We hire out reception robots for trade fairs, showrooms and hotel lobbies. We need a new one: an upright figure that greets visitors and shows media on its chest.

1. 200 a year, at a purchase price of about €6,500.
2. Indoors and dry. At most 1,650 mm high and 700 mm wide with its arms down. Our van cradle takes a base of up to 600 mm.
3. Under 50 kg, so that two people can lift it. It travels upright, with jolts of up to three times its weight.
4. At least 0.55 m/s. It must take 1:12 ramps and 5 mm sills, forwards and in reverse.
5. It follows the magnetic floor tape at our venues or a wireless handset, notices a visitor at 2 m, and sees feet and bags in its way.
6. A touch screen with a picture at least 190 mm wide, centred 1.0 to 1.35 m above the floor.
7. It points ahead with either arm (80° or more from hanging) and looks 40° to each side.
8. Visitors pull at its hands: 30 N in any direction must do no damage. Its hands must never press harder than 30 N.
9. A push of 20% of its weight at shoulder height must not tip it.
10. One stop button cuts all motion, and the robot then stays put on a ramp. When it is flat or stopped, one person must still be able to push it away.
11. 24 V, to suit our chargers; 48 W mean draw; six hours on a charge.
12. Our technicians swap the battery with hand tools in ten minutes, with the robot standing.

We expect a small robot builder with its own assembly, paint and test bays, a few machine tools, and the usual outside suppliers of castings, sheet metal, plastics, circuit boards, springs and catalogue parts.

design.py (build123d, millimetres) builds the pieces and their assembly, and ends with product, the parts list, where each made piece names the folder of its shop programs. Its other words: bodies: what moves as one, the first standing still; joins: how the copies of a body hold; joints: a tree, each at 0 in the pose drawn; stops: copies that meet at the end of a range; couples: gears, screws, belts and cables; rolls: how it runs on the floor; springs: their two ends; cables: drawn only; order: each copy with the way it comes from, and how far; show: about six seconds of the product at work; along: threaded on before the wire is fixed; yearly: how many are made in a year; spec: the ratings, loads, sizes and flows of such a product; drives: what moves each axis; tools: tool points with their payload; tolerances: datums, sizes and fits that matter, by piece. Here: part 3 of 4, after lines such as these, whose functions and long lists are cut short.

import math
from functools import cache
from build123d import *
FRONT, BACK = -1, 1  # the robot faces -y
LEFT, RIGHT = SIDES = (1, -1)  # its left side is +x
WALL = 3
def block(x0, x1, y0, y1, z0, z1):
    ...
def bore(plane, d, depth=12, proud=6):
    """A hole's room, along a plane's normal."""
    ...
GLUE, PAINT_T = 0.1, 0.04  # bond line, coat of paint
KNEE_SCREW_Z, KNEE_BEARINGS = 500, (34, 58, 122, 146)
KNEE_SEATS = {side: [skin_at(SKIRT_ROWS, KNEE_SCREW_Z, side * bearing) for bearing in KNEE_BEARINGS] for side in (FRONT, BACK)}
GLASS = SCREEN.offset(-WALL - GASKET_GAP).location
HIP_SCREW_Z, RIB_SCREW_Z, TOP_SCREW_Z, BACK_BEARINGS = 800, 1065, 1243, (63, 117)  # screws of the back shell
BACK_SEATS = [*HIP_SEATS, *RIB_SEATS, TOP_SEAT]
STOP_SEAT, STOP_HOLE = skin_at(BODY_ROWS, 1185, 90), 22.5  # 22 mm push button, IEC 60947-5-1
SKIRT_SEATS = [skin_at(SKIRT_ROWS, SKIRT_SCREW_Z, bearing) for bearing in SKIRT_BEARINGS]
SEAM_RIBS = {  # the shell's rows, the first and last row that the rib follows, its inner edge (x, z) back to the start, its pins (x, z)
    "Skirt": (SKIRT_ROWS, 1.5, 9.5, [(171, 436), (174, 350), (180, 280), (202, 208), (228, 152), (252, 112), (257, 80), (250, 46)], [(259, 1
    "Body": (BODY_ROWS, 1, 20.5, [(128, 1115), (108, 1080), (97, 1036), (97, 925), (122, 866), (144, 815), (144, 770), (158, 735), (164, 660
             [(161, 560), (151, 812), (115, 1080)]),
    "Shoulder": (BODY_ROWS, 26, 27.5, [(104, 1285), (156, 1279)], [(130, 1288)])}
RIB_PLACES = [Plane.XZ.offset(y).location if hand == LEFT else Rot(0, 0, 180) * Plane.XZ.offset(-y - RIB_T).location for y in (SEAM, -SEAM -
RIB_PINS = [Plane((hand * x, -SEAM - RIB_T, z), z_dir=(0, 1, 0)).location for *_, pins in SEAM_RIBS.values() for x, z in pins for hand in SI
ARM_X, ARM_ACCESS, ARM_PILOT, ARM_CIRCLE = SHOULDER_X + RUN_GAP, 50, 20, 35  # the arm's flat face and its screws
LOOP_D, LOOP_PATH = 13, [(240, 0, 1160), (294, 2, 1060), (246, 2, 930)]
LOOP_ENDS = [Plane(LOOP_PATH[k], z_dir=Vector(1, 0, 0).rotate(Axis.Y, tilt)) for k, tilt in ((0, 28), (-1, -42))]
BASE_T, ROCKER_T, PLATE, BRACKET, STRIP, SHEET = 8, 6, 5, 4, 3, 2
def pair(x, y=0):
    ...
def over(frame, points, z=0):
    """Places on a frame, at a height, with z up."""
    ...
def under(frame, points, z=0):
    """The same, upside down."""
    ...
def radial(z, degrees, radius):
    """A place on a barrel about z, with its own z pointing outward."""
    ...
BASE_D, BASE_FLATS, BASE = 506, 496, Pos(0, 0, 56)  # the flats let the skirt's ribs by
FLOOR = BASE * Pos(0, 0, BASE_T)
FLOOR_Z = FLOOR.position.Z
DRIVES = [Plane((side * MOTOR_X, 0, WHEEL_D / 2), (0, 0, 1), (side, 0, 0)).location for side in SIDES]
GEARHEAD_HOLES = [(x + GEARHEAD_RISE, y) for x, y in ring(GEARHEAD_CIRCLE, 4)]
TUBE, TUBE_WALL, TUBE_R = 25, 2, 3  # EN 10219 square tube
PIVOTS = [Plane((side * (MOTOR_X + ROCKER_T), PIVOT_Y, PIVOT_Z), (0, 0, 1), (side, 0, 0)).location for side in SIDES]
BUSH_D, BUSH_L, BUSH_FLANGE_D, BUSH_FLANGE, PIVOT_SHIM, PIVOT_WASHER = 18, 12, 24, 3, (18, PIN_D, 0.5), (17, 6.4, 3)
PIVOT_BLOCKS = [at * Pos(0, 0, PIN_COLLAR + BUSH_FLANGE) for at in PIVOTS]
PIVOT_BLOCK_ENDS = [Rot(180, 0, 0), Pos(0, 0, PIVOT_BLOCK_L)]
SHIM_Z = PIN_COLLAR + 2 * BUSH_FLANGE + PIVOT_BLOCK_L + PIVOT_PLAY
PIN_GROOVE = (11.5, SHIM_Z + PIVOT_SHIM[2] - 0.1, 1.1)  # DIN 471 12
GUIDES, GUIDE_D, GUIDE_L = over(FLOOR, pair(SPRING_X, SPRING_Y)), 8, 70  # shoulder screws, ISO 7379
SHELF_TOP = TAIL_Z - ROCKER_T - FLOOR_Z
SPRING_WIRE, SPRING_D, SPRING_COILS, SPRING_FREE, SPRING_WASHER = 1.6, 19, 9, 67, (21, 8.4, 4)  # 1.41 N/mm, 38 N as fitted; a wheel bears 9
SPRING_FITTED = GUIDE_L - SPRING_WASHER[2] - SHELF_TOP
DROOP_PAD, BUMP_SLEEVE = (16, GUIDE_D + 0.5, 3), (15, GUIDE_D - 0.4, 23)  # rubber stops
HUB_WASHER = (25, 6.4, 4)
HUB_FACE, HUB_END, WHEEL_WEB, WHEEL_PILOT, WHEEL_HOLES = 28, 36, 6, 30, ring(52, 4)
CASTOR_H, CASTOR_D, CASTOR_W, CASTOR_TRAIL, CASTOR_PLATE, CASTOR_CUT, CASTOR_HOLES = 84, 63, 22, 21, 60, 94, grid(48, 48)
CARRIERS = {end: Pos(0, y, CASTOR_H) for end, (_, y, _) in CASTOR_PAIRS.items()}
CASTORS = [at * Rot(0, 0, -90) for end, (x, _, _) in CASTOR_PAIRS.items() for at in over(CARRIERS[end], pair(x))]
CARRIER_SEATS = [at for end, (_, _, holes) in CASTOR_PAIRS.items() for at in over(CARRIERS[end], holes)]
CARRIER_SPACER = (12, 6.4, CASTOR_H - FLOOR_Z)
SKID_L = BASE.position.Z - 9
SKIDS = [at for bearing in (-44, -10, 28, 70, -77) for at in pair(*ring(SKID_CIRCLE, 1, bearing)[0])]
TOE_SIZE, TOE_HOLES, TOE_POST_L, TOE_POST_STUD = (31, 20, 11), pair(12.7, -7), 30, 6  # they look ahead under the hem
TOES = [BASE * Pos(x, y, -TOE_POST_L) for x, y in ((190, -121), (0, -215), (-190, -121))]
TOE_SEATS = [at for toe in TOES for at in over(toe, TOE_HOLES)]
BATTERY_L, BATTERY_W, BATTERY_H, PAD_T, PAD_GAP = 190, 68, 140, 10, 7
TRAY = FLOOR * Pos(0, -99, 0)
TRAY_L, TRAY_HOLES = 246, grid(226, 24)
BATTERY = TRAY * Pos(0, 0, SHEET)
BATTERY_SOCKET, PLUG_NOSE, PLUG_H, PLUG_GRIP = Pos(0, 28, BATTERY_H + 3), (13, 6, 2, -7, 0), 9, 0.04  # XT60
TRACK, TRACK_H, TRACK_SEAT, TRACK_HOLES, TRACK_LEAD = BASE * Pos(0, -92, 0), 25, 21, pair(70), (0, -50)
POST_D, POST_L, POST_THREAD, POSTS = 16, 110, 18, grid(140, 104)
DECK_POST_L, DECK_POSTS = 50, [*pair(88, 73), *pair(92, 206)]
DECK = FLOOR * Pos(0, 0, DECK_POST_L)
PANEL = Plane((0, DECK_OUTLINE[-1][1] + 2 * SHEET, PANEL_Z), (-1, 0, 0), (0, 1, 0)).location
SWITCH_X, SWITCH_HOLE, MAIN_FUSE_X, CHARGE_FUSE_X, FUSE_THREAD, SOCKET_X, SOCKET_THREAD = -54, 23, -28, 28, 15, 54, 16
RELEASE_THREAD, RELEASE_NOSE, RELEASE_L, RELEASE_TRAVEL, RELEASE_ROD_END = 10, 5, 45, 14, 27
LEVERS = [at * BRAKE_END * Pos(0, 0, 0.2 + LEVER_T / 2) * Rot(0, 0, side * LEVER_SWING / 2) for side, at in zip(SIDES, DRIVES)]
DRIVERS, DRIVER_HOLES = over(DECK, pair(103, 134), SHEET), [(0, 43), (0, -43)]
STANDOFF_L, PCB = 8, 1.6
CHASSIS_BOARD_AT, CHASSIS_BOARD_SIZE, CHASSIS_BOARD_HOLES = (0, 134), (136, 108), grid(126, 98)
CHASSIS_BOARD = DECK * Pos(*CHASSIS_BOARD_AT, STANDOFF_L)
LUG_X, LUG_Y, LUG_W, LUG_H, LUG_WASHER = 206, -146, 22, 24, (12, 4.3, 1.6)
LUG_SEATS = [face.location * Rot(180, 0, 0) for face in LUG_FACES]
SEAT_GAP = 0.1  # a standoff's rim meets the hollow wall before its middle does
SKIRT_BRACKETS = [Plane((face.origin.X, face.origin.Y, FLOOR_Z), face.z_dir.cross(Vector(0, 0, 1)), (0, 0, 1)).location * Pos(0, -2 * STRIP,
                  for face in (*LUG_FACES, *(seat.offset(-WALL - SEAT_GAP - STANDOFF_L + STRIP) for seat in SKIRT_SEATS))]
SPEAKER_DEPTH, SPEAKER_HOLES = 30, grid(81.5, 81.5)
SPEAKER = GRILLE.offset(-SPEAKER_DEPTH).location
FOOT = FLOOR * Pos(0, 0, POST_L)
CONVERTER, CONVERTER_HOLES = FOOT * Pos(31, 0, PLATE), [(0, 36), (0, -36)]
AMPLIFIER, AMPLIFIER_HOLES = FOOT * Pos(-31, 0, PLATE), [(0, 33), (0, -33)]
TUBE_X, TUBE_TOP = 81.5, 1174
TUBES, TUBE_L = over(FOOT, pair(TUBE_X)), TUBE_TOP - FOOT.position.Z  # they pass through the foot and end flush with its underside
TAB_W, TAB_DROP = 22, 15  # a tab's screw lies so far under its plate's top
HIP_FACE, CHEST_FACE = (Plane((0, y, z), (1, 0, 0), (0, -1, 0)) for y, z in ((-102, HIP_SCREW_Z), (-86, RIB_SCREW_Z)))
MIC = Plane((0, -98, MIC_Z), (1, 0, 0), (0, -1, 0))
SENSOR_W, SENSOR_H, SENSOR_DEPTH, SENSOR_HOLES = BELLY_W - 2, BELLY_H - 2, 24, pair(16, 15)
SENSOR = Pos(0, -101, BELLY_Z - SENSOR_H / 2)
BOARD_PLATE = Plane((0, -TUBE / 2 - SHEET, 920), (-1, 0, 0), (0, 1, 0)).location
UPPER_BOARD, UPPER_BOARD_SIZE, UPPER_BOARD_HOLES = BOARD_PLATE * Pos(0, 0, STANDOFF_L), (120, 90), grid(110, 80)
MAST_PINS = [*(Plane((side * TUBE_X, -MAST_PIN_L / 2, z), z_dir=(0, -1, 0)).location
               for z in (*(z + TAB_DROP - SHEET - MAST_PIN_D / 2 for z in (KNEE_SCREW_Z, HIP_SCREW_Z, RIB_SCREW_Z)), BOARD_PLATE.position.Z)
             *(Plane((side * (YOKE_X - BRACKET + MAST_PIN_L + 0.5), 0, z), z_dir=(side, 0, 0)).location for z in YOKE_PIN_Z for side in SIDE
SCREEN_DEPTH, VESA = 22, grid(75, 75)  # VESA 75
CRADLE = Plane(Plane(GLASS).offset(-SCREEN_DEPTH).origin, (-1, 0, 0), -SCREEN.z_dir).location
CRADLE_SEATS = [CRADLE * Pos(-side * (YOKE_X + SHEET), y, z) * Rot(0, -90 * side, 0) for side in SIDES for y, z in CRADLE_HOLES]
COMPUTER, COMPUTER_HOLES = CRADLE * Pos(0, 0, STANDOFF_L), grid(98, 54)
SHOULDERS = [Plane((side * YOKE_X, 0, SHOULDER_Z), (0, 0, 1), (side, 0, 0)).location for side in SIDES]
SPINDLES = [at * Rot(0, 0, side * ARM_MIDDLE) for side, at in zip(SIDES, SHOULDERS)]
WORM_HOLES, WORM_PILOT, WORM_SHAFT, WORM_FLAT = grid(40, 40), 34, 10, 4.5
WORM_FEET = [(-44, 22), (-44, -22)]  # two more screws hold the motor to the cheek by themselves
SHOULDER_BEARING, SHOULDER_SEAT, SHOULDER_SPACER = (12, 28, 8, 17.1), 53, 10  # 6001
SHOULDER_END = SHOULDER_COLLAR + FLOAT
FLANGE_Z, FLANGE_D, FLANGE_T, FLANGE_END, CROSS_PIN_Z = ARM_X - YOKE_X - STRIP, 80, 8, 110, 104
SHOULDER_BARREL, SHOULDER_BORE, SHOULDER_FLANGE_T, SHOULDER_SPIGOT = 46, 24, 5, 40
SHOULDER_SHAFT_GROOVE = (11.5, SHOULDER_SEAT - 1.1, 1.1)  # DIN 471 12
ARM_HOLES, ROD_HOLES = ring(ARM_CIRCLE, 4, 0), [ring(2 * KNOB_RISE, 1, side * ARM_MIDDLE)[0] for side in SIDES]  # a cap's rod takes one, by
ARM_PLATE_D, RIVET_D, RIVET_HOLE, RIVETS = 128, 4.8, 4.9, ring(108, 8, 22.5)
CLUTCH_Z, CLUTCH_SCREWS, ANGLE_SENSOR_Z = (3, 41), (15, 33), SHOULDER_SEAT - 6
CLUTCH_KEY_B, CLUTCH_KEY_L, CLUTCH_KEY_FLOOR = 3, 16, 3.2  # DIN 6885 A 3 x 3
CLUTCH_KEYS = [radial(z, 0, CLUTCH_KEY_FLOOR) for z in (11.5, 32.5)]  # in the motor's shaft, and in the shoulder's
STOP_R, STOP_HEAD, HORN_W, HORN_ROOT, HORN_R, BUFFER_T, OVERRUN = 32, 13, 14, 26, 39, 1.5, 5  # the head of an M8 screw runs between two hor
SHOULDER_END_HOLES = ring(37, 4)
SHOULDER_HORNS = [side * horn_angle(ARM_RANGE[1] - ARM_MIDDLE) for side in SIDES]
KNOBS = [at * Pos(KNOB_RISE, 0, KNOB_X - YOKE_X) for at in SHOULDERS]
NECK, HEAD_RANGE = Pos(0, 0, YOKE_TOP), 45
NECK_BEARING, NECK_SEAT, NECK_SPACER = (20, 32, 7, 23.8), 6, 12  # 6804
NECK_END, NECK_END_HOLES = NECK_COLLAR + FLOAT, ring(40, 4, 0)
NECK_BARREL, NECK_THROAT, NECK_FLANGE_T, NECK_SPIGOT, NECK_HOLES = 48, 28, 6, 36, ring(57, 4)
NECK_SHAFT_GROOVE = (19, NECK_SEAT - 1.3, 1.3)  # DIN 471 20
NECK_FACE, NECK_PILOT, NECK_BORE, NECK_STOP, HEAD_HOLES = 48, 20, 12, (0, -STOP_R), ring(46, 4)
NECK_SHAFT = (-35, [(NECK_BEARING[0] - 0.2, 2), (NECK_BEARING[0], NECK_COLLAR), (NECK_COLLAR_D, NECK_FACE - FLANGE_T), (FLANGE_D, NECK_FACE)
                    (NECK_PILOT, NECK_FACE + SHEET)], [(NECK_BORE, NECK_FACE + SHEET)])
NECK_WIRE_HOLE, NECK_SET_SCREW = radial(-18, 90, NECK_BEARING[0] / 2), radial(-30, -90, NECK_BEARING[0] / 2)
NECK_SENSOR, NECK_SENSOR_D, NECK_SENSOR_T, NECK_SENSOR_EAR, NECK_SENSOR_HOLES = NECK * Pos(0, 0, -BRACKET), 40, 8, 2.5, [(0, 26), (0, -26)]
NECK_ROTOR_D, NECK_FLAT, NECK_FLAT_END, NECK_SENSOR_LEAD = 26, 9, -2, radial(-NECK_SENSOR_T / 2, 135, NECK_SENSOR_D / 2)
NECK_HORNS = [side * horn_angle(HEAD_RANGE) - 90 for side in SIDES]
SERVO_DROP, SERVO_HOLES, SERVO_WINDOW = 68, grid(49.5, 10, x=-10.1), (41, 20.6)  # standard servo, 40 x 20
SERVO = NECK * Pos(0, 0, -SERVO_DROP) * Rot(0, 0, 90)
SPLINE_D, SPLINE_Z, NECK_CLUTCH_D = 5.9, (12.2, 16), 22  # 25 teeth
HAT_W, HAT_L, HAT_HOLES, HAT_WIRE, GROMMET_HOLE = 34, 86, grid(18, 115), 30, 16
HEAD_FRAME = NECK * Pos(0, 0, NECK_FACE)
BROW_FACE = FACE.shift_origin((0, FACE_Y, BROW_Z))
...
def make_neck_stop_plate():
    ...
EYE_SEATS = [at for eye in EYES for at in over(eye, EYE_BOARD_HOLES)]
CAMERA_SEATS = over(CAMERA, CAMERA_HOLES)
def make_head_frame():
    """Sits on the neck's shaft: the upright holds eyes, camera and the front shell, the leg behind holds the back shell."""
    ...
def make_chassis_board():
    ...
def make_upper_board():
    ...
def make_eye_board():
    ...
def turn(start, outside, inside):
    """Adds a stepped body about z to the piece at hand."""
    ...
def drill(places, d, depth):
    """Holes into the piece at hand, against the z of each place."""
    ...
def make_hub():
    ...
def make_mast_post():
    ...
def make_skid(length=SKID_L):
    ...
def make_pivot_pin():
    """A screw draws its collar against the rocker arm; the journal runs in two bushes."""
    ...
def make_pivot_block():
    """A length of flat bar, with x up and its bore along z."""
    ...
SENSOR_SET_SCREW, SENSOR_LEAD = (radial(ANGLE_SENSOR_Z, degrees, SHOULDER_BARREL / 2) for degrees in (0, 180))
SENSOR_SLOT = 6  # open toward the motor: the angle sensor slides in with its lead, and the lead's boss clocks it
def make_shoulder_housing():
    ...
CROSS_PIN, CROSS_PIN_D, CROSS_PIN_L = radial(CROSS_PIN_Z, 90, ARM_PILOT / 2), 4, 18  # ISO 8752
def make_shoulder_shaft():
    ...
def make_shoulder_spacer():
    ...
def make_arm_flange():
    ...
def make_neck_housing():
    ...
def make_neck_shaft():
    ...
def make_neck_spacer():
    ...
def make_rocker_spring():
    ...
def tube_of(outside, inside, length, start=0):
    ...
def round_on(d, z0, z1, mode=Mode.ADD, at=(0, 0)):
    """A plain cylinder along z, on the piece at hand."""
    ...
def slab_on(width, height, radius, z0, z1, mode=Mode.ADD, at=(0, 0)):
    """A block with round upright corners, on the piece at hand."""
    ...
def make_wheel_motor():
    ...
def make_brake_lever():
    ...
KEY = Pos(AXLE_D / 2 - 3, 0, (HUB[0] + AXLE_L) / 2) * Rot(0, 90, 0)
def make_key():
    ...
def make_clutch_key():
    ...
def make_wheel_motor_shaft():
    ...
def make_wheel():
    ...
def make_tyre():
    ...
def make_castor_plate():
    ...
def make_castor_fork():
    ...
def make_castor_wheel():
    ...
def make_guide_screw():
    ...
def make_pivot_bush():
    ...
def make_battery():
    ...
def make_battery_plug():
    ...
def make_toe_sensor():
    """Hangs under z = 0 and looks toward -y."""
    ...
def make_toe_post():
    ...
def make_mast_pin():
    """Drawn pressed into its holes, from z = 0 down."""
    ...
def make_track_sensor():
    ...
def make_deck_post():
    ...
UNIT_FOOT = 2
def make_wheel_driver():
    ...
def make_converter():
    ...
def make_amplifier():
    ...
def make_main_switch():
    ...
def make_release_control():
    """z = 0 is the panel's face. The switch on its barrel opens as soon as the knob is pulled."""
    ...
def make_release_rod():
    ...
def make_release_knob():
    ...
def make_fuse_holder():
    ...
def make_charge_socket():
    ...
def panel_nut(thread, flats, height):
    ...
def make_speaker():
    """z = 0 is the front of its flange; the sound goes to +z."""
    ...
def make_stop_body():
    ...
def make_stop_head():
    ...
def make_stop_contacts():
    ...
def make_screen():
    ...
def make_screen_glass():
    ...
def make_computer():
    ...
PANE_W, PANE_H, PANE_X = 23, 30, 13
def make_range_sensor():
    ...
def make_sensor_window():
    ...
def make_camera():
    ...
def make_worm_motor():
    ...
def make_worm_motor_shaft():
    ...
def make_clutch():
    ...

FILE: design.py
def make_angle_sensor():
    with BuildPart() as case:
        round_on(WORM_PILOT - 0.1, ANGLE_SENSOR_Z - 4, ANGLE_SENSOR_Z + 4)
        add(bore(Plane(SENSOR_LEAD), SENSOR_SLOT - 0.2, 8, 0))
        round_on(16.2, ANGLE_SENSOR_Z - 4, ANGLE_SENSOR_Z + 4, Mode.SUBTRACT)
    return case.part

def make_angle_sensor_rotor():
    with BuildPart() as rotor:
        with BuildSketch(Plane.XY.offset(ANGLE_SENSOR_Z - 4)):
            Circle(8)
            Circle(WORM_SHAFT / 2, mode=Mode.SUBTRACT)
            with Locations((WORM_FLAT + 1, 0)):
                Rectangle(2, 6)
        extrude(amount=7)
    return rotor.part


def make_neck_sensor():
    """Hangs under z = 0."""
    with BuildPart() as case:
        round_on(NECK_SENSOR_D, -NECK_SENSOR_T, 0)
        with BuildSketch():
            SlotCenterPoint((0, 0), NECK_SENSOR_HOLES[0], 9)
            pierce(NECK_SENSOR_HOLES, 3.8)  # wide, so that the shaft centres it
        extrude(amount=-NECK_SENSOR_EAR)
        round_on(NECK_ROTOR_D + 0.2, 1 - NECK_SENSOR_T, -1, Mode.SUBTRACT)
        round_on(NECK_ROTOR_D - 3, -NECK_SENSOR_T, 0, Mode.SUBTRACT)
    return case.part


def make_neck_sensor_rotor():
    with BuildPart() as rotor:
        with BuildSketch(Plane.XY.offset(1.1 - NECK_SENSOR_T)):
            Circle(NECK_ROTOR_D / 2)
            Circle(NECK_BEARING[0] / 2, mode=Mode.SUBTRACT)
            with Locations((NECK_FLAT + 1, 0)):
                Rectangle(2, 10)
        extrude(amount=NECK_SENSOR_T - 2.2)
    return rotor.part


def make_servo():
    with BuildPart() as case:
        middle = (sum(x for x, _ in SERVO_HOLES) / 4, 0)
        slab_on(40.4, 20, 1, -26.7, 10, at=middle)
        slab_on(54.5, 20, 1.6, 0, 2.5, at=middle)
        drill(over(Pos(0, 0, 2.5), SERVO_HOLES), 4.4, 3)
        round_on(13, 10, 11.6)
        round_on(6.1, 9.6, 12, Mode.SUBTRACT)
    return case.part


def make_servo_output():
    return tube_of(SPLINE_D, 0, SPLINE_Z[1] - 9.7, 9.7)


def make_neck_clutch():
    """Sits on the servo's spline; its stub, with a flat, enters the neck's shaft."""
    top = SERVO_DROP + NECK_SHAFT[0] - 1
    with BuildPart() as clutch:
        turn(SPLINE_Z[0], [(NECK_CLUTCH_D, top), (NECK_BORE - 0.03, top + 11)], [])
        round_on(SPLINE_D, *SPLINE_Z, Mode.SUBTRACT)
        add(block(-7, 1 - NECK_BORE / 2, -6, 6, top + 2, top + 12), mode=Mode.SUBTRACT)
    return clutch.part


CIRCLIPS = {11.5: (1.8, 3.3, 1.7), 19: (2.6, 4, 2)}  # DIN 471, by the groove: height of the back and of the lugs, the lugs' holes


def make_circlip(d, z, width):
    """Drawn sprung into its groove."""
    back, lug, eye = CIRCLIPS[d]
    with BuildPart() as clip:
        with BuildSketch(Plane.XY.offset(z + 0.1)):
            Circle(d / 2 + lug)
            Rectangle(d / 5 + 2 * lug, d, align=(Align.CENTER, Align.MAX), mode=Mode.INTERSECT)
            Circle(d / 2 + back)
            Circle(d / 2, mode=Mode.SUBTRACT)
            Rectangle(d / 5, d, align=(Align.CENTER, Align.MAX), mode=Mode.SUBTRACT)
            x = d / 10 + lug / 2
            pierce(pair(x, -math.sqrt(((d + lug) / 2) ** 2 - x**2)), eye)
        extrude(amount=width - 0.1)
    return clip.part


def make_cross_pin():
    """Drawn pressed into its hole, from z = 0 down."""
    with BuildPart() as pin:
        round_on(CROSS_PIN_D, -CROSS_PIN_L, 0)
        chamfer(pin.edges().filter_by(GeomType.CIRCLE), 0.75, 0.4)
        round_on(CROSS_PIN_D - 1.6, -CROSS_PIN_L, 0, Mode.SUBTRACT)
        add(block(-0.24, 0.24, -CROSS_PIN_D, 0, -CROSS_PIN_L, 0), mode=Mode.SUBTRACT)
    return pin.part


def make_buffer():
    """Pushed over a horn, in the stop plate's frame."""
    with BuildPart() as buffer:
        add(block(HORN_ROOT, HORN_R + BUFFER_T, -HORN_W / 2 - BUFFER_T, HORN_W / 2 + BUFFER_T, -BUFFER_T, BRACKET + BUFFER_T))
        fillet(buffer.edges().filter_by(Axis.X), BUFFER_T)
        add(block(0, HORN_R, -HORN_W / 2, HORN_W / 2, 0, BRACKET), mode=Mode.SUBTRACT)
    return buffer.part


def make_arm_rivet():
    """Drawn set: its head on z = 0, its three legs folded out behind the arm's wall."""
    back = -STRIP - WALL
    with BuildPart() as rivet:
        round_on(9.8, 0, 1.5)
        fillet(rivet.edges().sort_by(Axis.Z)[-1], 1.2)
        round_on(RIVET_D, back - 6, 0)
        with BuildSketch(Plane.XY.offset(back)):
            with PolarLocations(3.5, 3):
                Rectangle(7, 3.6)
        extrude(amount=-1.6)
    return rivet.part


def make_loop():
    """Flexible conduit, pushed into the arm at both ends."""
    first, last = LOOP_ENDS
    with BuildPart() as loop:
        with BuildLine() as path:
            Line(first.offset(-14).origin, first.offset(5).origin)
            Spline(first.offset(5).origin, LOOP_PATH[1], last.offset(5).origin, tangents=(first.z_dir, -last.z_dir))
            Line(last.offset(5).origin, last.offset(-14).origin)
        with BuildSketch(first.offset(-14)):
            Circle(LOOP_D / 2 - 0.05)
            Circle(LOOP_D / 2 - 1.5, mode=Mode.SUBTRACT)
        sweep(path=path.wire())
    return loop.part


def make_right_loop():
    return make_loop().mirror(Plane.YZ)


CUP_D, CUP_T, CUP_RIM = 15, 1.5, 0.9


def make_cup_washer():
    with BuildPart() as washer:
        round_on(CUP_D - 0.8, 0, CUP_T)
        round_on(CUP_D, CUP_RIM, CUP_T)
        round_on(4.3, 0, CUP_T, Mode.SUBTRACT)
    return washer.part


def make_screw_cap():
    with BuildPart() as cap:
        round_on(19, 0.3, 5.5)
        fillet(cap.edges().sort_by(Axis.Z)[-1], 4)
        round_on(CUP_D - 0.7, 0, CUP_T, Mode.SUBTRACT)  # the lip that snaps under the washer's rim
        round_on(CUP_D, CUP_RIM, CUP_T + 0.2, Mode.SUBTRACT)
        round_on(9, 0, 4.2, Mode.SUBTRACT)
    return cap.part


def make_grommet(panel):
    with BuildPart() as grommet:
        round_on(GROMMET_HOLE, 0, panel)
        round_on(GROMMET_HOLE + 4, panel, panel + 2)
        add(Solid.make_cone(GROMMET_HOLE / 2 - 0.5, GROMMET_HOLE / 2 + 1.2, 2, Plane.XY.offset(-2)))  # the lip that is pushed through
        round_on(GROMMET_HOLE - 4, -2, panel + 2, Mode.SUBTRACT)
    return grommet.part


def make_cable_tie():
    """Round a tube and the bundle that lies against its inner side."""
    with BuildPart() as tie:
        with BuildSketch():
            with Locations((-9, 0)):
                RectangleRounded(TUBE + 20.6, TUBE + 2.6, TUBE_R + 1.3)
                RectangleRounded(TUBE + 18, TUBE, TUBE_R, mode=Mode.SUBTRACT)
        extrude(amount=4.8)
        add(block(-4, 4, TUBE / 2 + 1, TUBE / 2 + 6, -1, 5.8))
    return tie.part


# ---------------------------------------------------------------- standard parts
HEADS = {"ISO4762": {3: (5.5, 3, 2.5), 4: (7, 4, 3), 5: (8.5, 5, 4), 6: (10, 6, 5), 8: (13, 8, 6)},  # head's diameter and height, key
         "ISO7380": {3: (5.7, 1.65, 2), 4: (7.6, 2.2, 2.5), 5: (9.5, 2.75, 3), 6: (10.5, 3.3, 4)}, "TAPPING": {2.9: (5.5, 2.4, 1.5), 3.5: (6.6, 2.9, 2)}}


def hex_socket(flats, top, depth):
    with BuildSketch(Plane.XY.offset(top)) as socket:
        RegularPolygon(flats / 2, 6, major_radius=False)
    extrude(socket.sketch, -depth, mode=Mode.SUBTRACT)


@cache
def make_standard(code):
    """A standard part by its code, such as ISO4762 M6x16."""
    kind, size = code.split()
    d, length = (*(float(n) for n in size.lstrip("M").split("x")), 0)[:2]
    with BuildPart() as part:
        if kind in HEADS:
            head, height, key = HEADS[kind][d]
            round_on(head, 0, height)
            fillet(part.edges().sort_by(Axis.Z)[-1], 0.1 * d if kind == "ISO4762" else 0.85 * height)
            round_on(d, -length, 0)
            hex_socket(key, height, 0.55 * height)
        elif kind in ("ISO4026", "ROD"):
            round_on(d, -length, 0)
            if kind == "ISO4026":
                hex_socket(d / 2, 0, d / 2)
        elif kind == "ISO7089":
            add(tube_of(*{3: (7, 3.2, 0.5)}[d]))
        elif kind == "ISO2338":
            round_on(d, 0, length)
            chamfer(part.edges(), 0.1 * d)
        else:
            if kind == "CLINCH":
                round_on(7.9, 0, 2)
            round_on(*{"CLINCH": (CLINCH_HOLE, -0.9, 0), "INSERT": (d + 1, -length, 0), "STANDOFF": (STANDOFF_HOLE.get(d), 0, length)}[kind])
            round_on(d, -length - 1, length + 2, Mode.SUBTRACT)
    return part.part


def inner_ring(bearing):
    bore_d, _, width, shoulder = bearing
    return tube_of(shoulder, bore_d, width)


def outer_ring(bearing):
    _, outside, width, shoulder = bearing
    return tube_of(outside, shoulder + 0.1, width)


def sunk(seats, depth):
    return [seat.offset(-depth).location for seat in seats]


KNEES = KNEE_SEATS[FRONT] + KNEE_SEATS[BACK]
BLOCK_SEATS = [at for face in (HIP_FACE, CHEST_FACE, BROW_FACE) for at in block_seats(face)]
BOARD_SEATS = [*over(CHASSIS_BOARD, CHASSIS_BOARD_HOLES), *over(UPPER_BOARD, UPPER_BOARD_HOLES), *over(COMPUTER, COMPUTER_HOLES), *EYE_SEATS]
STOP_PLATES = [*(at * Pos(0, 0, SHOULDER_END) for at in SHOULDERS), NECK * Pos(0, 0, NECK_END)]
BUFFERS = [at * Rot(0, 0, degrees) for at, horns in zip(STOP_PLATES, (SHOULDER_HORNS, SHOULDER_HORNS, NECK_HORNS)) for degrees in horns]
SHOULDER_BEARINGS = [Pos(0, 0, SHOULDER_SEAT + k * (SHOULDER_BEARING[2] + SHOULDER_SPACER)) for k in range(2)]
NECK_BEARINGS = [NECK * Pos(0, 0, NECK_SEAT + k * (NECK_BEARING[2] + NECK_SPACER)) for k in range(2)]
TIES = [Pos(side * TUBE_X, 0, z) * Rot(0, 0, 90 - 90 * side) for z in (330, 470, 620, 760) for side in SIDES]
STANDARD = {  # name: code, places
    "Pivot block screw, thread lock": ("ISO4762 M5x40", PIVOT_SEATS),
    "Pivot screw, thread lock": ("ISO4762 M6x16", [at * Rot(180, 0, 0) * Pos(0, 0, ROCKER_T + PIVOT_WASHER[2]) for at in PIVOTS]),
    "Gearhead screw, thread lock": ("ISO4762 M6x16", [at for drive in DRIVES for at in over(drive, GEARHEAD_HOLES, ROCKER_T)]),
    "Hub screw, thread lock": ("ISO4762 M6x16", [drive * Pos(0, 0, HUB_END + HUB_WASHER[2]) for drive in DRIVES]),
    "Wheel screw, thread lock": ("ISO4762 M5x12", [at for drive in DRIVES for at in over(drive, WHEEL_HOLES, HUB_FACE + WHEEL_WEB)]),
    "Castor screw, thread lock": ("ISO7380 M5x8", [at for castor in CASTORS for at in under(castor, CASTOR_HOLES, -2)]),
    "Carrier screw, thread lock": ("ISO4762 M6x35", [at * Pos(0, 0, PLATE) for at in CARRIER_SEATS]),
    "Skid screw, thread lock": ("ISO4762 M8x25", over(FLOOR, SKIDS)),
    "Toe sensor screw, thread lock": ("ISO4762 M3x16", [at * Rot(180, 0, 0) * Pos(0, 0, TOE_SIZE[2]) for at in TOE_SEATS]),
    "Track sensor screw, thread lock": ("ISO4762 M4x25", under(TRACK, TRACK_HOLES, -TRACK_SEAT)),
    "Strap screw, thread lock": ("ISO4762 M5x10", over(TRAY, TRAY_HOLES, 2 * SHEET)),
    "Post screw, thread lock": ("ISO4762 M8x20", under(BASE, POSTS) + over(FOOT, POSTS, PLATE)),
    "Deck post screw, thread lock": ("ISO4762 M4x16", under(BASE, DECK_POSTS)),
    "Deck screw, thread lock": ("ISO4762 M4x10", over(DECK, DECK_POSTS, SHEET)),
    "Clinch nut": ("CLINCH M4", [at * Rot(180, 0, 0) * Pos(0, 0, SHEET) for at in DRIVER_SEATS]),
    "Unit screw, thread lock": ("ISO4762 M4x8", [at * Pos(0, 0, UNIT_FOOT) for at in DRIVER_SEATS + CONVERTER_SEATS]),
    "Board standoff": ("STANDOFF M3x8", [at * Pos(0, 0, -STANDOFF_L) for at in BOARD_SEATS]),
    "Camera standoff": ("STANDOFF M3x12", [at * Pos(0, 0, -CAMERA_STANDOFF_L) for at in CAMERA_SEATS]),
    "Board screw": ("ISO4762 M3x6", [at * Pos(0, 0, PCB) for at in BOARD_SEATS + CAMERA_SEATS]),
    "Shell standoff": ("STANDOFF M4x8", sunk([*KNEES, *BACK_SEATS, NAPE_SEAT, *SKIRT_SEATS], WALL + SEAT_GAP + STANDOFF_L)),
    "Knee screw": ("ISO7380 M4x10", sunk(KNEES, -CUP_T)),
    "Shell screw": ("ISO7380 M4x10", sunk([*BACK_SEATS, NAPE_SEAT.offset(PAINT_T), *SKIRT_SEATS], 0)),
    "Block insert": ("INSERT M4x8", BLOCK_SEATS),
    "Block screw": ("ISO4762 M4x10", [at * Pos(0, 0, SHEET) for at in BLOCK_SEATS]),
    "Skirt bracket screw, thread lock": ("ISO4762 M4x8", SKIRT_FOOT_SEATS),
    "Rib pin": ("ISO2338 4x14", RIB_PINS),
    "Lug insert": ("INSERT M4x8", LUG_SEATS),
    "Lug screw": ("ISO7380 M4x12", [at * Pos(0, 0, STRIP + LUG_WASHER[2]) for at in LUG_SEATS]),
    "Speaker screw": ("TAPPING 3.5x9.5", under(SPEAKER, SPEAKER_HOLES, -0.8)),
    "Ear screw": ("TAPPING 2.9x9.5", EAR_SCREWS),
    "Range sensor screw": ("ISO4762 M3x8", under(SENSOR, SENSOR_HOLES, -SHEET)),
    "Screen screw, thread lock": ("ISO4762 M4x8", over(CRADLE, VESA, SHEET)),
    "Cradle screw, thread lock": ("ISO4762 M4x6", CRADLE_SEATS),
    "Motor screw, thread lock": ("ISO4762 M5x12", [at for shoulder in SHOULDERS for at in over(shoulder, WORM_FEET)]),
    "Housing screw, thread lock": ("ISO4762 M5x16", [at for shoulder in SHOULDERS for at in over(shoulder, WORM_HOLES, SHOULDER_FLANGE_T)]),
    "Clutch set screw, thread lock": ("ISO4026 M4x8", [at * radial(z, 0, CLUTCH_KEY_FLOOR + CLUTCH_KEY_B + 8) for at in SPINDLES for z in CLUTCH_SCREWS]),
    "Sensor set screw, thread lock": ("ISO4026 M4x6", [at * radial(ANGLE_SENSOR_Z, 0, WORM_PILOT / 2 + 5.95) for at in SHOULDERS]),
    "Stop plate screw, thread lock": ("ISO7380 M4x10", [at for plate, holes in zip(STOP_PLATES, (SHOULDER_END_HOLES, SHOULDER_END_HOLES, NECK_END_HOLES))
                                                        for at in over(plate, holes, BRACKET)]),
    "Stop screw, thread lock": ("ISO4762 M8x10", [*(at for spindle in SPINDLES for at in under(spindle, [(STOP_R, 0)], FLANGE_Z - FLANGE_T)),
                                                  *under(NECK, [NECK_STOP], NECK_FACE - FLANGE_T)]),
    "Arm screw, thread lock": ("ISO4762 M5x10", [at for spindle in SPINDLES for at in over(spindle, ARM_HOLES, FLANGE_Z + STRIP)]),
    "Cap rod, nylon patch": ("ROD M5x100", [at * Pos(0, 0, 7.5) for at in KNOBS]),
    "Knob insert": ("INSERT M5x8", [at * Rot(180, 0, 0) for at in KNOBS]),
    "Neck screw, thread lock": ("ISO4762 M4x10", over(NECK, NECK_HOLES, NECK_FLANGE_T)),
    "Neck set screw, thread lock": ("ISO4026 M4x5", [NECK * NECK_SET_SCREW]),
    "Neck sensor screw, thread lock": ("ISO4762 M3x6", under(NECK_SENSOR, NECK_SENSOR_HOLES, -NECK_SENSOR_EAR)),
    "Servo screw, thread lock": ("ISO4762 M3x6", over(SERVO, SERVO_HOLES, 2.5)),
    "Servo bracket washer": ("ISO7089 M3", over(NECK, HAT_HOLES)),
    "Servo bracket screw, thread lock": ("ISO4762 M3x8", over(NECK, HAT_HOLES, 0.5)),
    "Head screw, thread lock": ("ISO4762 M4x8", over(HEAD_FRAME, HEAD_HOLES, SHEET)),
}


def fitted(name):
    """Each place of a standard part, with its shape."""
    code, places = STANDARD[name]
    return [(at, make_standard(code)) for at in places]


if __name__ == "__main__":
    motor, motor_shaft, pivot_block, key, hub, wheel, tyre = (make() for make in (
        make_wheel_motor, make_wheel_motor_shaft, make_pivot_block, make_key, make_hub, make_wheel, make_tyre))
    castor_plate, castor_fork, castor_wheel = make_castor_plate(), make_castor_fork(), make_castor_wheel()
    skid, toe_post, toe_sensor, skirt_bracket, mast_pin = make_skid(), make_toe_post(), make_toe_sensor(), make_skirt_bracket(), make_mast_pin()
    post, deck_post, driver, tube, tie = make_mast_post(), make_deck_post(), make_wheel_driver(), make_mast_tube(), make_cable_tie()
    skirt_rib, body_rib, shoulder_rib = make_skirt_rib(), make_body_rib(), make_shoulder_rib()
    worm, worm_shaft, clutch, sensor, rotor = make_worm_motor(), make_worm_motor_shaft(), make_clutch(), make_angle_sensor(), make_angle_sensor_rotor()
    housing, shaft, spacer, arm_flange, arm_plate = make_shoulder_housing(), make_shoulder_shaft(), make_shoulder_spacer(), make_arm_flange(), make_arm_plate()
    rivet, cap, knob, crest, ear_disc, ear_ring, eye_board, pane, screw_cap = (make() for make in (
        make_arm_rivet, make_shoulder_cap, make_knob, make_crest, make_ear_disc, make_ear_ring, make_eye_board, make_sensor_window, make_screw_cap))
    assembly = Compound(children=[
        BASE * make_base_plate(),  # Base plate-1
        DRIVES[0] * make_left_rocker_arm(),  # Left rocker arm-1
        DRIVES[1] * make_right_rocker_arm(),  # Right rocker arm-1
        *[at * pivot_block for at in PIVOT_BLOCKS],  # Pivot block
        *[at * end * make_pivot_bush() for at in PIVOT_BLOCKS for end in PIVOT_BLOCK_ENDS],  # Pivot bush
        *[at * make_pivot_pin() for at in PIVOTS],  # Pivot pin
        *[at * Pos(0, 0, -ROCKER_T - PIVOT_WASHER[2]) * tube_of(*PIVOT_WASHER) for at in PIVOTS],  # Pivot washer
        *[at * Pos(0, 0, SHIM_Z) * tube_of(*PIVOT_SHIM) for at in PIVOTS],  # Pivot shim
        *[at * make_circlip(*PIN_GROOVE) for at in PIVOTS],  # Pivot circlip
        *[at * motor for at in DRIVES],  # Wheel motor
        *[at * motor_shaft for at in DRIVES],  # Wheel motor shaft
        *[at * make_brake_lever() for at in LEVERS],  # Brake lever
        *[at * KEY * key for at in DRIVES],  # Key
        *[at * hub for at in DRIVES],  # Hub
        *[at * tube_of(*HUB_WASHER) for at in (drive * Pos(0, 0, HUB_END) for drive in DRIVES)],  # Hub washer
        *[at * wheel for at in DRIVES],  # Wheel
        *[at * tyre for at in DRIVES],  # Tyre
        CARRIERS[FRONT] * make_castor_carrier(),  # Castor carrier-1
        CARRIERS[BACK] * make_rear_castor_carrier(),  # Rear castor carrier-1
        *[at * tube_of(*CARRIER_SPACER) for at in (seat * Pos(0, 0, FLOOR_Z - CASTOR_H) for seat in CARRIER_SEATS)],  # Carrier spacer
        *[at * castor_plate for at in CASTORS],  # Castor plate
        *[at * castor_fork for at in CASTORS],  # Castor fork
        *[at * castor_wheel for at in CASTORS],  # Castor wheel
        *[at * tube_of(*DROOP_PAD) for at in GUIDES],  # Droop pad
        *[at * make_guide_screw() for at in GUIDES],  # Guide screw
        *[at * Pos(0, 0, SHELF_TOP) * make_rocker_spring() for at in GUIDES],  # Rocker spring
        *[at * Pos(0, 0, SHELF_TOP + SPRING_FITTED - BUMP_SLEEVE[2]) * tube_of(*BUMP_SLEEVE) for at in GUIDES],  # Bump sleeve
        *[at * Pos(0, 0, SHELF_TOP + SPRING_FITTED) * tube_of(*SPRING_WASHER) for at in GUIDES],  # Spring washer
        *[at * skid for at in over(BASE, SKIDS, -SKID_L)],  # Skid
        *[at * toe_post for at in TOE_SEATS],  # Toe sensor post
        *[at * toe_sensor for at in TOES],  # Toe sensor
        TRACK * make_track_sensor(),  # Track sensor-1
        BASE * Pos(*TRACK_LEAD, 0) * make_grommet(BASE_T),  # Floor grommet-1
        TRAY * make_battery_tray(),  # Battery tray-1
        BATTERY * make_battery(),  # Battery-1
        BATTERY * BATTERY_SOCKET * make_battery_plug(),  # Battery plug-1
        STRAP * Pos(0, 0, -PAD_T) * make_battery_pad(),  # Battery pad-1
        STRAP * make_battery_strap(),  # Battery strap-1
        *[at * post for at in over(FLOOR, POSTS)],  # Mast post
        *[at * deck_post for at in over(FLOOR, DECK_POSTS)],  # Deck post
        DECK * make_deck(),  # Deck-1
        *[at * driver for at in DRIVERS],  # Wheel driver
        CHASSIS_BOARD * make_chassis_board(),  # Chassis board-1
        PANEL * Pos(SWITCH_X, 0, 0) * make_main_switch(),  # Main switch-1
        PANEL * Pos(MAIN_FUSE_X, 0, 0) * make_fuse_holder(),  # Main fuse holder-1
        PANEL * Pos(MAIN_FUSE_X, 0, -SHEET - 3) * panel_nut(FUSE_THREAD, 18, 3),  # Main fuse holder nut-1
        PANEL * Pos(CHARGE_FUSE_X, 0, 0) * make_fuse_holder(),  # Charge fuse holder-1
        PANEL * Pos(CHARGE_FUSE_X, 0, -SHEET - 3) * panel_nut(FUSE_THREAD, 18, 3),  # Charge fuse holder nut-1
        PANEL * Pos(SOCKET_X, 0, 0) * make_charge_socket(),  # Charge socket-1
        PANEL * Pos(SOCKET_X, 0, 0) * panel_nut(SOCKET_THREAD, 18, 2),  # Charge socket nut-1
        PANEL * make_release_control(),  # Release control-1
        PANEL * make_release_rod(),  # Release rod-1
        PANEL * make_release_knob(),  # Release knob-1
        PANEL * panel_nut(RELEASE_THREAD, 14, 3),  # Release control nut-1
        FOOT * make_mast_foot(),  # Mast foot-1
        *[at * tube for at in TUBES],  # Mast tube
        *[at * mast_pin for at in MAST_PINS],  # Mast pin
        Pos(0, 0, KNEE_SCREW_Z + TAB_DROP - SHEET) * make_knee_plate(),  # Knee plate-1
        Pos(0, 0, HIP_SCREW_Z + TAB_DROP - SHEET) * make_hip_plate(),  # Hip plate-1
        Pos(0, 0, RIB_SCREW_Z + TAB_DROP - SHEET) * make_rib_plate(),  # Rib plate-1
        BOARD_PLATE * make_board_plate(),  # Board plate-1
        YOKE * make_yoke(),  # Yoke-1
        *[at * tie for at in TIES],  # Cable tie
        CONVERTER * make_converter(),  # Converter-1
        AMPLIFIER * make_amplifier(),  # Amplifier-1
        UPPER_BOARD * make_upper_board(),  # Upper board-1
        SENSOR * make_range_sensor(),  # Range sensor-1
        *[at * pane for at in over(SENSOR, pair(PANE_X, 1.5), SENSOR_H / 2)],  # Range sensor window

        CRADLE * make_cradle(),  # Cradle-1
        GLASS * make_screen(),  # Screen-1
        GLASS * make_screen_glass(),  # Screen glass-1
        GLASS * make_screen_gasket(),  # Screen gasket-1
        COMPUTER * make_computer(),  # Computer-1
        *[at * worm for at in SHOULDERS],  # Shoulder motor
        *[at * worm_shaft for at in SPINDLES],  # Shoulder motor shaft
        *[at * seat * make_clutch_key() for at in SPINDLES for seat in CLUTCH_KEYS],  # Clutch key
        *[at * clutch for at in SPINDLES],  # Slip clutch
        *[at * sensor for at in SHOULDERS],  # Angle sensor
        *[at * rotor for at in SPINDLES],  # Angle sensor rotor
        *[at * housing for at in SHOULDERS],  # Shoulder housing
        *[at * seat * outer_ring(SHOULDER_BEARING) for at in SHOULDERS for seat in SHOULDER_BEARINGS],  # Shoulder bearing outer ring
        *[at * seat * inner_ring(SHOULDER_BEARING) for at in SHOULDERS for seat in SHOULDER_BEARINGS],  # Shoulder bearing inner ring
        *[at * Pos(0, 0, SHOULDER_SEAT + SHOULDER_BEARING[2]) * spacer for at in SHOULDERS],  # Shoulder spacer
        *[at * make_shoulder_stop_plate() for at in STOP_PLATES[:2]],  # Shoulder stop plate
        *[at * shaft for at in SPINDLES],  # Shoulder shaft
        *[at * make_circlip(*SHOULDER_SHAFT_GROOVE) for at in SPINDLES],  # Shoulder shaft circlip
        *[at * arm_flange for at in SPINDLES],  # Arm flange
        *[at * CROSS_PIN * Pos(0, 0, (CROSS_PIN_L - ARM_PILOT) / 2) * make_cross_pin() for at in SPINDLES],  # Cross pin
        *[at * make_buffer() for at in BUFFERS],  # Buffer
        NECK * make_neck_housing(),  # Neck housing-1
        *[at * outer_ring(NECK_BEARING) for at in NECK_BEARINGS],  # Neck bearing outer ring
        *[at * inner_ring(NECK_BEARING) for at in NECK_BEARINGS],  # Neck bearing inner ring
        NECK * Pos(0, 0, NECK_SEAT + NECK_BEARING[2]) * make_neck_spacer(),  # Neck spacer-1
        STOP_PLATES[2] * make_neck_stop_plate(),  # Neck stop plate-1
        NECK * make_neck_shaft(),  # Neck shaft-1
        NECK * make_circlip(*NECK_SHAFT_GROOVE),  # Neck shaft circlip-1
        NECK_SENSOR * make_neck_sensor(),  # Neck sensor-1
        NECK_SENSOR * make_neck_sensor_rotor(),  # Neck sensor rotor-1
        SERVO * Pos(0, 0, -STRIP) * make_servo_bracket(),  # Servo bracket-1
        SERVO * Pos(HAT_WIRE, 0, -STRIP) * make_grommet(STRIP),  # Neck grommet-1
        SERVO * make_servo(),  # Neck servo-1
        SERVO * make_servo_output(),  # Neck servo output-1
        SERVO * make_neck_clutch(),  # Neck clutch-1
        HEAD_FRAME * make_head_frame(),  # Head frame-1
        *[at * eye_board for at in EYES],  # Eye board
        CAMERA * Pos(0, 0, -CAMERA_STANDOFF_L) * make_grommet(SHEET),  # Head grommet-1
        CAMERA * make_camera(),  # Camera-1
        Pos() * make_body_front(),  # Body front-1
        Pos() * make_hip_block(),  # Hip block-1
        Pos() * make_chest_block(),  # Chest block-1
        MIC.location * tube_of(9.7, 0, 4.5),  # Microphone-1
        Pos() * make_body_back(),  # Body back-1
        STOP_SEAT.location * make_stop_body(),  # Emergency stop body-1
        STOP_SEAT.location * make_stop_head(),  # Emergency stop head-1
        STOP_SEAT.offset(-WALL - 6.3).location * tube_of(29, 22, 6),  # Emergency stop nut-1
        STOP_SEAT.location * make_stop_contacts(),  # Emergency stop contacts-1
        Pos() * make_skirt_front(),  # Skirt front-1
        Pos() * make_skirt_back(),  # Skirt back-1
        Pos() * make_left_lug(),  # Left lug-1
        Pos() * make_right_lug(),  # Right lug-1
        *[at * skirt_bracket for at in SKIRT_BRACKETS],  # Skirt bracket
        *[at * Pos(0, 0, STRIP) * tube_of(*LUG_WASHER) for at in LUG_SEATS],  # Lug washer
        *[at * skirt_rib for at in RIB_PLACES],  # Skirt rib
        *[at * body_rib for at in RIB_PLACES],  # Body rib
        *[at * shoulder_rib for at in RIB_PLACES],  # Shoulder rib
        SPEAKER * make_speaker_ring(),  # Speaker ring-1
        SPEAKER * make_speaker(),  # Speaker-1
        *[at * make_cup_washer() for at in sunk(KNEES, 0)],  # Screw cap washer
        *[at * screw_cap for at in sunk(KNEES, 0)],  # Screw cap
        Pos() * make_left_arm(),  # Left arm-1
        Pos() * make_right_arm(),  # Right arm-1
        *[at * Pos(0, 0, FLANGE_Z) * arm_plate for at in SPINDLES],  # Arm plate
        *[at * rivet for spindle in SPINDLES for at in under(spindle, RIVETS, FLANGE_Z)],  # Arm rivet
        *[Rot(0, 0, turned) * cap for turned in (0, 180)],  # Shoulder cap
        *[at * knob for at in KNOBS],  # Shoulder knob
        Pos() * make_loop(),  # Left loop-1
        Pos() * make_right_loop(),  # Right loop-1
        Pos() * make_head_front(),  # Head front-1
        Pos() * make_head_back(),  # Head back-1
        Pos() * make_visor(),  # Visor-1
        Pos() * make_brow_block(),  # Brow block-1
        *[Rot(0, 0, turned) * crest for turned in (0, 180)],  # Crest
        *[at * ear_disc for at in EAR_DISCS],  # Ear disc
        *[at * ear_ring for at in EAR_RINGS],  # Ear ring
        *[at * part for at, part in fitted("Pivot block screw, thread lock")],  # Pivot block screw, thread lock
        *[at * part for at, part in fitted("Pivot screw, thread lock")],  # Pivot screw, thread lock
        *[at * part for at, part in fitted("Gearhead screw, thread lock")],  # Gearhead screw, thread lock
        *[at * part for at, part in fitted("Hub screw, thread lock")],  # Hub screw, thread lock
        *[at * part for at, part in fitted("Wheel screw, thread lock")],  # Wheel screw, thread lock
        *[at * part for at, part in fitted("Castor screw, thread lock")],  # Castor screw, thread lock
        *[at * part for at, part in fitted("Carrier screw, thread lock")],  # Carrier screw, thread lock
        *[at * part for at, part in fitted("Skid screw, thread lock")],  # Skid screw, thread lock
        *[at * part for at, part in fitted("Toe sensor screw, thread lock")],  # Toe sensor screw, thread lock
        *[at * part for at, part in fitted("Track sensor screw, thread lock")],  # Track sensor screw, thread lock
        *[at * part for at, part in fitted("Strap screw, thread lock")],  # Strap screw, thread lock
        *[at * part for at, part in fitted("Post screw, thread lock")],  # Post screw, thread lock
        *[at * part for at, part in fitted("Deck post screw, thread lock")],  # Deck post screw, thread lock
        *[at * part for at, part in fitted("Deck screw, thread lock")],  # Deck screw, thread lock
        *[at * part for at, part in fitted("Clinch nut")],  # Clinch nut
        *[at * part for at, part in fitted("Unit screw, thread lock")],  # Unit screw, thread lock
        *[at * part for at, part in fitted("Board standoff")],  # Board standoff
        *[at * part for at, part in fitted("Camera standoff")],  # Camera standoff
        *[at * part for at, part in fitted("Board screw")],  # Board screw
        *[at * part for at, part in fitted("Shell standoff")],  # Shell standoff
        *[at * part for at, part in fitted("Knee screw")],  # Knee screw
        *[at * part for at, part in fitted("Shell screw")],  # Shell screw
        *[at * part for at, part in fitted("Block insert")],  # Block insert
        *[at * part for at, part in fitted("Block screw")],  # Block screw
        *[at * part for at, part in fitted("Skirt bracket screw, thread lock")],  # Skirt bracket screw, thread lock
        *[at * part for at, part in fitted("Rib pin")],  # Rib pin
        *[at * part for at, part in fitted("Lug insert")],  # Lug insert
        *[at * part for at, part in fitted("Lug screw")],  # Lug screw
        *[at * part for at, part in fitted("Speaker screw")],  # Speaker screw
        *[at * part for at, part in fitted("Ear screw")],  # Ear screw
        *[at * part for at, part in fitted("Range sensor screw")],  # Range sensor screw
        *[at * part for at, part in fitted("Screen screw, thread lock")],  # Screen screw, thread lock
        *[at * part for at, part in fitted("Cradle screw, thread lock")],  # Cradle screw, thread lock
        *[at * part for at, part in fitted("Motor screw, thread lock")],  # Motor screw, thread lock
        *[at * part for at, part in fitted("Housing screw, thread lock")],  # Housing screw, thread lock
        *[at * part for at, part in fitted("Clutch set screw, thread lock")],  # Clutch set screw, thread lock
        *[at * part for at, part in fitted("Sensor set screw, thread lock")],  # Sensor set screw, thread lock
        *[at * part for at, part in fitted("Stop plate screw, thread lock")],  # Stop plate screw, thread lock
        *[at * part for at, part in fitted("Stop screw, thread lock")],  # Stop screw, thread lock
        *[at * part for at, part in fitted("Arm screw, thread lock")],  # Arm screw, thread lock
        *[at * part for at, part in fitted("Cap rod, nylon patch")],  # Cap rod, nylon patch
        *[at * part for at, part in fitted("Knob insert")],  # Knob insert
        *[at * part for at, part in fitted("Neck screw, thread lock")],  # Neck screw, thread lock
        *[at * part for at, part in fitted("Neck set screw, thread lock")],  # Neck set screw, thread lock
        *[at * part for at, part in fitted("Neck sensor screw, thread lock")],  # Neck sensor screw, thread lock
        *[at * part for at, part in fitted("Servo screw, thread lock")],  # Servo screw, thread lock
        *[at * part for at, part in fitted("Servo bracket washer")],  # Servo bracket washer
        *[at * part for at, part in fitted("Servo bracket screw, thread lock")],  # Servo bracket screw, thread lock
        *[at * part for at, part in fitted("Head screw, thread lock")],  # Head screw, thread lock
    ])


# ---------------------------------------------------------------- the product
UP, DOWN, AHEAD, ASTERN = [0, 0, 1], [0, 0, -1], [0, -1, 0], [0, 1, 0]
HANDS = {"left": 1, "right": 2}


def xyz(vector):
    return [round(n, 4) for n in vector]


def normal(at, way=1):
    return xyz(Plane(at).z_dir * way)


def outward(n, way=1):
    return [SIDES[n - 1] * way, 0, 0]


def copies(name, count, nth=1):
    """The names of the nth lot of so many copies."""
    return [f"{name}-{(nth - 1) * count + k + 1}" for k in range(count)]


def each(n, *names):
    return [f"{name}-{n}" for name in names]


def made(name, material, finish, **more):
    return {name: {"folder": name.lower().replace(" ", "_"), "material": material, "finish": finish, **more}}


def bought(name, what, material, finish, grams, **more):
    return {name: {"bought": what, "material": material, "finish": finish, "grams": grams, **more}}


def tapped(places, d, depth, pitch=None, male=False):
    """Threads that run from each place against its z."""
    pitch = pitch or {3: 0.5, 4: 0.7, 5: 0.8, 6: 1, 8: 1.25}[d]
    return [{"male": male, "d": d, "pitch": pitch, "from": xyz(at.position), "to": xyz((at * Pos(0, 0, -depth)).position)} for at in places]


def put(names, way=None, travel=40):
    return {"put": [names] if isinstance(names, str) else names, **({"from": way, "travel": travel} if way else {})}


def aside(name, steps, way, travel):
    """Built aside as a group, then put in."""
    return [{"group": name, "steps": steps}, put("@" + name, way, travel)]


def fit(name, numbers=None, way=1, travel=25):
    """The steps that put in copies of a standard part, each along its own axis."""
    places, ways = STANDARD[name][1], {}
    for n in numbers or range(1, len(places) + 1):
        ways.setdefault(tuple(normal(places[n - 1], way)), []).append(f"{name}-{n}")
    return [put(names, list(along), travel) for along, names in ways.items()]


def lot(count, nth=1):
    return range((nth - 1) * count + 1, nth * count + 1)


def rocker_steps(hand, n):
    """A rocker arm gets its wheel drive and its pivot on the bench, and is let down onto the plate."""
    out, back = outward(n), outward(n, -1)
    return aside(f"{hand} rocker", [
        put(f"{hand.capitalize()} rocker arm-1"), put(f"Pivot pin-{n}", out, 15), put(f"Pivot washer-{n}", back, 10), *fit("Pivot screw, thread lock", [n]),
        put(each(n, "Wheel motor", "Wheel motor shaft", "Brake lever"), back, 50), *fit("Gearhead screw, thread lock", lot(4, n)),
        put(f"Key-{n}", UP, 15), put(f"Hub-{n}", out), put(f"Hub washer-{n}", out, 10), *fit("Hub screw, thread lock", [n]),
        *aside(f"pivot {n}", [put(f"Pivot block-{n}"), put(f"Pivot bush-{2 * n - 1}", back, 15), put(f"Pivot bush-{2 * n}", out, 15)], out, 50),
        put(f"Pivot shim-{n}", out, 10), put(f"Pivot circlip-{n}", out, 10), put(each(n, "Wheel", "Tyre"), out), *fit("Wheel screw, thread lock", lot(4, n))], UP, 150)


def guide_steps(n):
    return aside(f"guide {n}", [put(f"Guide screw-{n}"), put(f"Spring washer-{n}", DOWN, 80), put(f"Bump sleeve-{n}", DOWN, 80)], UP, 80)


def clinched(plate, standoffs, numbers, way, travel):
    """A plate gets its standoffs in the press before it is put in."""
    return aside(plate.lower(), [put(plate), *fit(standoffs, numbers, -1, 12)], way, travel)


def mast_pins(nth):
    """The nth pair of pins goes through the tubes."""
    return [put(f"Mast pin-{n}", normal(MAST_PINS[n - 1]), 35) for n in lot(2, nth)]


def stop_steps(plate, n, way, travel):
    """The nth stop plate gets its buffers and goes over its shaft."""
    buffers = [put(f"Buffer-{k}", xyz(Plane(BUFFERS[k - 1]).x_dir), 15) for k in lot(2, n)]
    return aside(f"stop {n}", [put(plate), *buffers], way, travel)


def bearing_steps(joint, n, way):
    """The shaft stands on the press's anvil, and a tube pushes each bearing by its inner ring: the first onto the collar, the second onto the spacer."""
    first, second = (each(2 * n - k, f"{joint} bearing outer ring", f"{joint} bearing inner ring") for k in range(2))
    return [put(names, way, 80) for names in (first, f"{joint} spacer-{n}", second, f"{joint} shaft circlip-{n}")]


def shoulder_steps(n):
    out, back, keyed = outward(n), outward(n, -1), Plane(SPINDLES[n - 1]).x_dir
    return [{"put": each(n, "Shoulder motor", "Shoulder motor shaft"), "path": [outward(n, -27), [0, -150, 0]]}, *fit("Motor screw, thread lock", lot(2, n)),
            put(f"Clutch key-{2 * n - 1}", xyz(keyed), 10),
            *aside(f"shoulder {n}", [
                put(f"Shoulder housing-{n}"), *aside(f"shoulder shaft {n}", [put(f"Shoulder shaft-{n}"), *bearing_steps("Shoulder", n, back)], out, 70),
                *stop_steps(f"Shoulder stop plate-{n}", n, out, 40), *fit("Stop plate screw, thread lock", lot(4, n)),
                put(each(n, "Angle sensor", "Angle sensor rotor"), back, 70), *fit("Sensor set screw, thread lock", [n]),
                {"put": [f"Clutch key-{2 * n}"], "path": [xyz(keyed * 4), outward(n, -50)]}, put(f"Slip clutch-{n}", back, 50),
                *fit("Clutch set screw, thread lock", [2 * n])], out, 40),
            *fit("Housing screw, thread lock", lot(4, n)), *fit("Clutch set screw, thread lock", [2 * n - 1]),
            *aside(f"flange {n}", [put(f"Arm flange-{n}"), *fit("Stop screw, thread lock", [n])], out, 40), put(f"Cross pin-{n}", normal(SPINDLES[n - 1] * CROSS_PIN), 25)]


def arm_steps(hand, n):
    """The loop is bent by hand and pushed into its two holes; "threaded" is the nearest word."""
    out, back, name = outward(n), outward(n, -1), hand.capitalize()
    return [*aside(f"{hand} arm", [put(f"{name} arm-1"), put(f"Arm plate-{n}", back), put(copies("Arm rivet", len(RIVETS), n), back, 20),
                                   {"put": [f"{name} loop-1"], "in_place": "threaded"}], out, 40),
            *fit("Arm screw, thread lock", lot(4, n), travel=100), *fit("Cap rod, nylon patch", [n], travel=110), put(f"Shoulder cap-{n}", out, 100),
            *aside(f"knob {n}", [put(f"Shoulder knob-{n}"), *fit("Knob insert", [n])], out, 20)]


def lug_steps(hand, n):
    return aside(f"{hand} lug", [put(f"{hand.capitalize()} lug-1"), *fit("Lug insert", [n])], ASTERN, 200)


SKIRT_PINS = 2 * len(SEAM_RIBS["Skirt"][-1])
ORDER = [
    put("Base plate-1"),
    put(copies("Carrier spacer", 8), UP), put(each(1, "Castor carrier", "Rear castor carrier"), UP), *fit("Carrier screw, thread lock", travel=40),
    *(put(each(n, "Castor plate", "Castor fork", "Castor wheel"), DOWN, 80) for n in lot(4)), *fit("Castor screw, thread lock"),
    put(copies("Skid", len(SKIDS)), DOWN), *fit("Skid screw, thread lock", travel=30), put(copies("Droop pad", 2), UP),
    *(step for hand, n in HANDS.items() for step in rocker_steps(hand, n)),
    *fit("Pivot block screw, thread lock", travel=45), put(copies("Rocker spring", 2), UP), *guide_steps(1), *guide_steps(2),
    put(copies("Toe sensor post", 6), DOWN, 15), put(copies("Toe sensor", 3), DOWN), *fit("Toe sensor screw, thread lock"),
    put(copies("Skirt bracket", 2), UP), *(step for n in (3, 4) for step in clinched(f"Skirt bracket-{n}", "Shell standoff", [12 + n], UP, 40)),
    *fit("Skirt bracket screw, thread lock"),
    put("Floor grommet-1", UP, 15), put("Track sensor-1", DOWN), *fit("Track sensor screw, thread lock"),
    put(copies("Mast post", 4), UP), *fit("Post screw, thread lock", lot(4)), put(copies("Deck post", 4), UP), *fit("Deck post screw, thread lock"),
    *aside("deck", [
        put("Deck-1"), *fit("Clinch nut"), *fit("Board standoff", lot(4), -1), put(copies("Wheel driver", 2), UP), *fit("Unit screw, thread lock", lot(4)),
        put("Chassis board-1", UP), *fit("Board screw", lot(4)), put("Main switch-1", ASTERN),
        put(each(1, "Main fuse holder", "Charge fuse holder"), ASTERN, 50), put(each(1, "Main fuse holder nut", "Charge fuse holder nut"), AHEAD),
        put("Charge socket-1", AHEAD), put("Charge socket nut-1", ASTERN),
        put(each(1, "Release control", "Release rod"), AHEAD), put("Release control nut-1", ASTERN), put("Release knob-1", ASTERN)], UP, 100), *fit("Deck screw, thread lock"),
    put("Battery tray-1", UP), put("Battery-1", UP, 100),
    *aside("strap", [put("Battery strap-1"), put("Battery pad-1", DOWN, 150)], UP, 160), *fit("Strap screw, thread lock"),
    *aside("mast", [
        put("Mast foot-1"), put(copies("Mast tube", 2), UP),
        *mast_pins(1), *clinched("Knee plate-1", "Shell standoff", lot(8), UP, 700), *mast_pins(2), *clinched("Hip plate-1", "Shell standoff", (9, 10), UP, 400),
        *clinched("Board plate-1", "Board standoff", lot(4, 2), AHEAD, 40), *mast_pins(4), *mast_pins(3), *clinched("Rib plate-1", "Shell standoff", (11, 12), UP, 120),
        *clinched("Yoke-1", "Shell standoff", [13], UP, 80), *mast_pins(5), *mast_pins(6)], UP, 100),
    *fit("Post screw, thread lock", lot(4, 2)), put(["Converter-1", "Amplifier-1"], UP), *fit("Unit screw, thread lock", lot(4, 2)),
    put("Upper board-1", ASTERN), *fit("Board screw", lot(4, 2)),
    put(["Range sensor-1", *copies("Range sensor window", 2)], AHEAD), *fit("Range sensor screw"),
    *shoulder_steps(1), *shoulder_steps(2),
    put("Neck housing-1", UP), *fit("Neck screw, thread lock"),
    *aside("neck shaft", [put("Neck shaft-1"), *fit("Stop screw, thread lock", [3]), *stop_steps("Neck stop plate-1", 3, DOWN, 80), *bearing_steps("Neck", 1, DOWN)], UP, 80),
    *fit("Stop plate screw, thread lock", lot(4, 3), travel=30),
    put(each(1, "Neck sensor", "Neck sensor rotor"), DOWN),
    *({"put": [f"Neck sensor screw, thread lock-{n}"], "path": [[0, 0, -45], [0, way * 150, 0]]} for n, way in ((1, BACK), (2, FRONT))),
    {"group": "servo", "steps": [put("Servo bracket-1"), put("Neck grommet-1", UP, 15), put(["Neck servo-1", "Neck servo output-1"], UP), *fit("Servo screw, thread lock"),
                                 put("Neck clutch-1", UP, 15)]},
    {"put": ["@servo"], "path": [[0, 0, -38], [0, 160, 0]]}, *fit("Servo bracket washer"), *fit("Servo bracket screw, thread lock"),
    *fit("Neck set screw, thread lock", travel=60),
    *aside("screen", [put("Cradle-1"), *fit("Board standoff", lot(4, 3), -1, 12), put(["Screen-1", "Screen glass-1"], normal(GLASS)), *fit("Screen screw, thread lock"),
                      put("Computer-1", normal(CRADLE), 100), *fit("Board screw", lot(4, 3)), put("Screen gasket-1", normal(GLASS), 15)], AHEAD, 60), *fit("Cradle screw, thread lock"),
    *aside("head frame", [put("Head frame-1"), put("Head grommet-1", AHEAD, 15), *fit("Board standoff", lot(4, 4), -1, 12), *fit("Camera standoff", None, -1, 16),
                          *fit("Shell standoff", [14], -1, 12), put([*copies("Eye board", 2), "Camera-1"], AHEAD), *fit("Board screw", range(13, 19))], UP, 40), *fit("Head screw, thread lock"),
    {"put": copies("Cable tie", len(TIES)), "in_place": "tied"},
    *aside("body front", [
        put("Body front-1"), *aside("hip block", [put("Hip block-1"), *fit("Block insert", lot(2))], ASTERN, 140),
        *aside("chest block", [put("Chest block-1"), *fit("Block insert", lot(2, 2)), put("Microphone-1", AHEAD, 15)], ASTERN, 140),
        put([*copies("Body rib", 2), *copies("Shoulder rib", 2)], ASTERN, 20), *fit("Rib pin", range(SKIRT_PINS + 1, len(RIB_PINS) + 1))], AHEAD, 250),
    *fit("Block screw", lot(4)),
    *aside("body back", [put("Body back-1"), put(each(1, "Emergency stop body", "Emergency stop head"), normal(STOP_SEAT.location)),
                         put("Emergency stop nut-1", normal(STOP_SEAT.location, -1)), put("Emergency stop contacts-1", normal(STOP_SEAT.location, -1)),
                         put([*copies("Body rib", 2, 2), *copies("Shoulder rib", 2, 2)], AHEAD, 20)], ASTERN, 200),
    *fit("Shell screw", lot(5)),
    put("Battery plug-1", UP, 15),
    *aside("skirt front", [put("Skirt front-1"), *lug_steps("left", 1), *lug_steps("right", 2), put("Speaker ring-1", normal(SPEAKER, -1), 60),
                           put("Speaker-1", normal(SPEAKER, -1)), *fit("Speaker screw"), put(copies("Skirt rib", 2), ASTERN, 20), *fit("Rib pin", lot(SKIRT_PINS))], AHEAD, 320),
    *({"put": [f"Lug washer-{n}"], "path": [[0, 180, 0], outward(n, 100)]} for n in lot(2)), *fit("Lug screw"),
    *aside("skirt back", [put("Skirt back-1"), put(copies("Skirt rib", 2, 2), AHEAD, 20)], ASTERN, 320), *fit("Shell screw", (7, 8)),
    *(put(f"Screw cap washer-{n}", xyz(seat.z_dir), 15) for n, seat in enumerate(KNEES, 1)), *fit("Knee screw"),
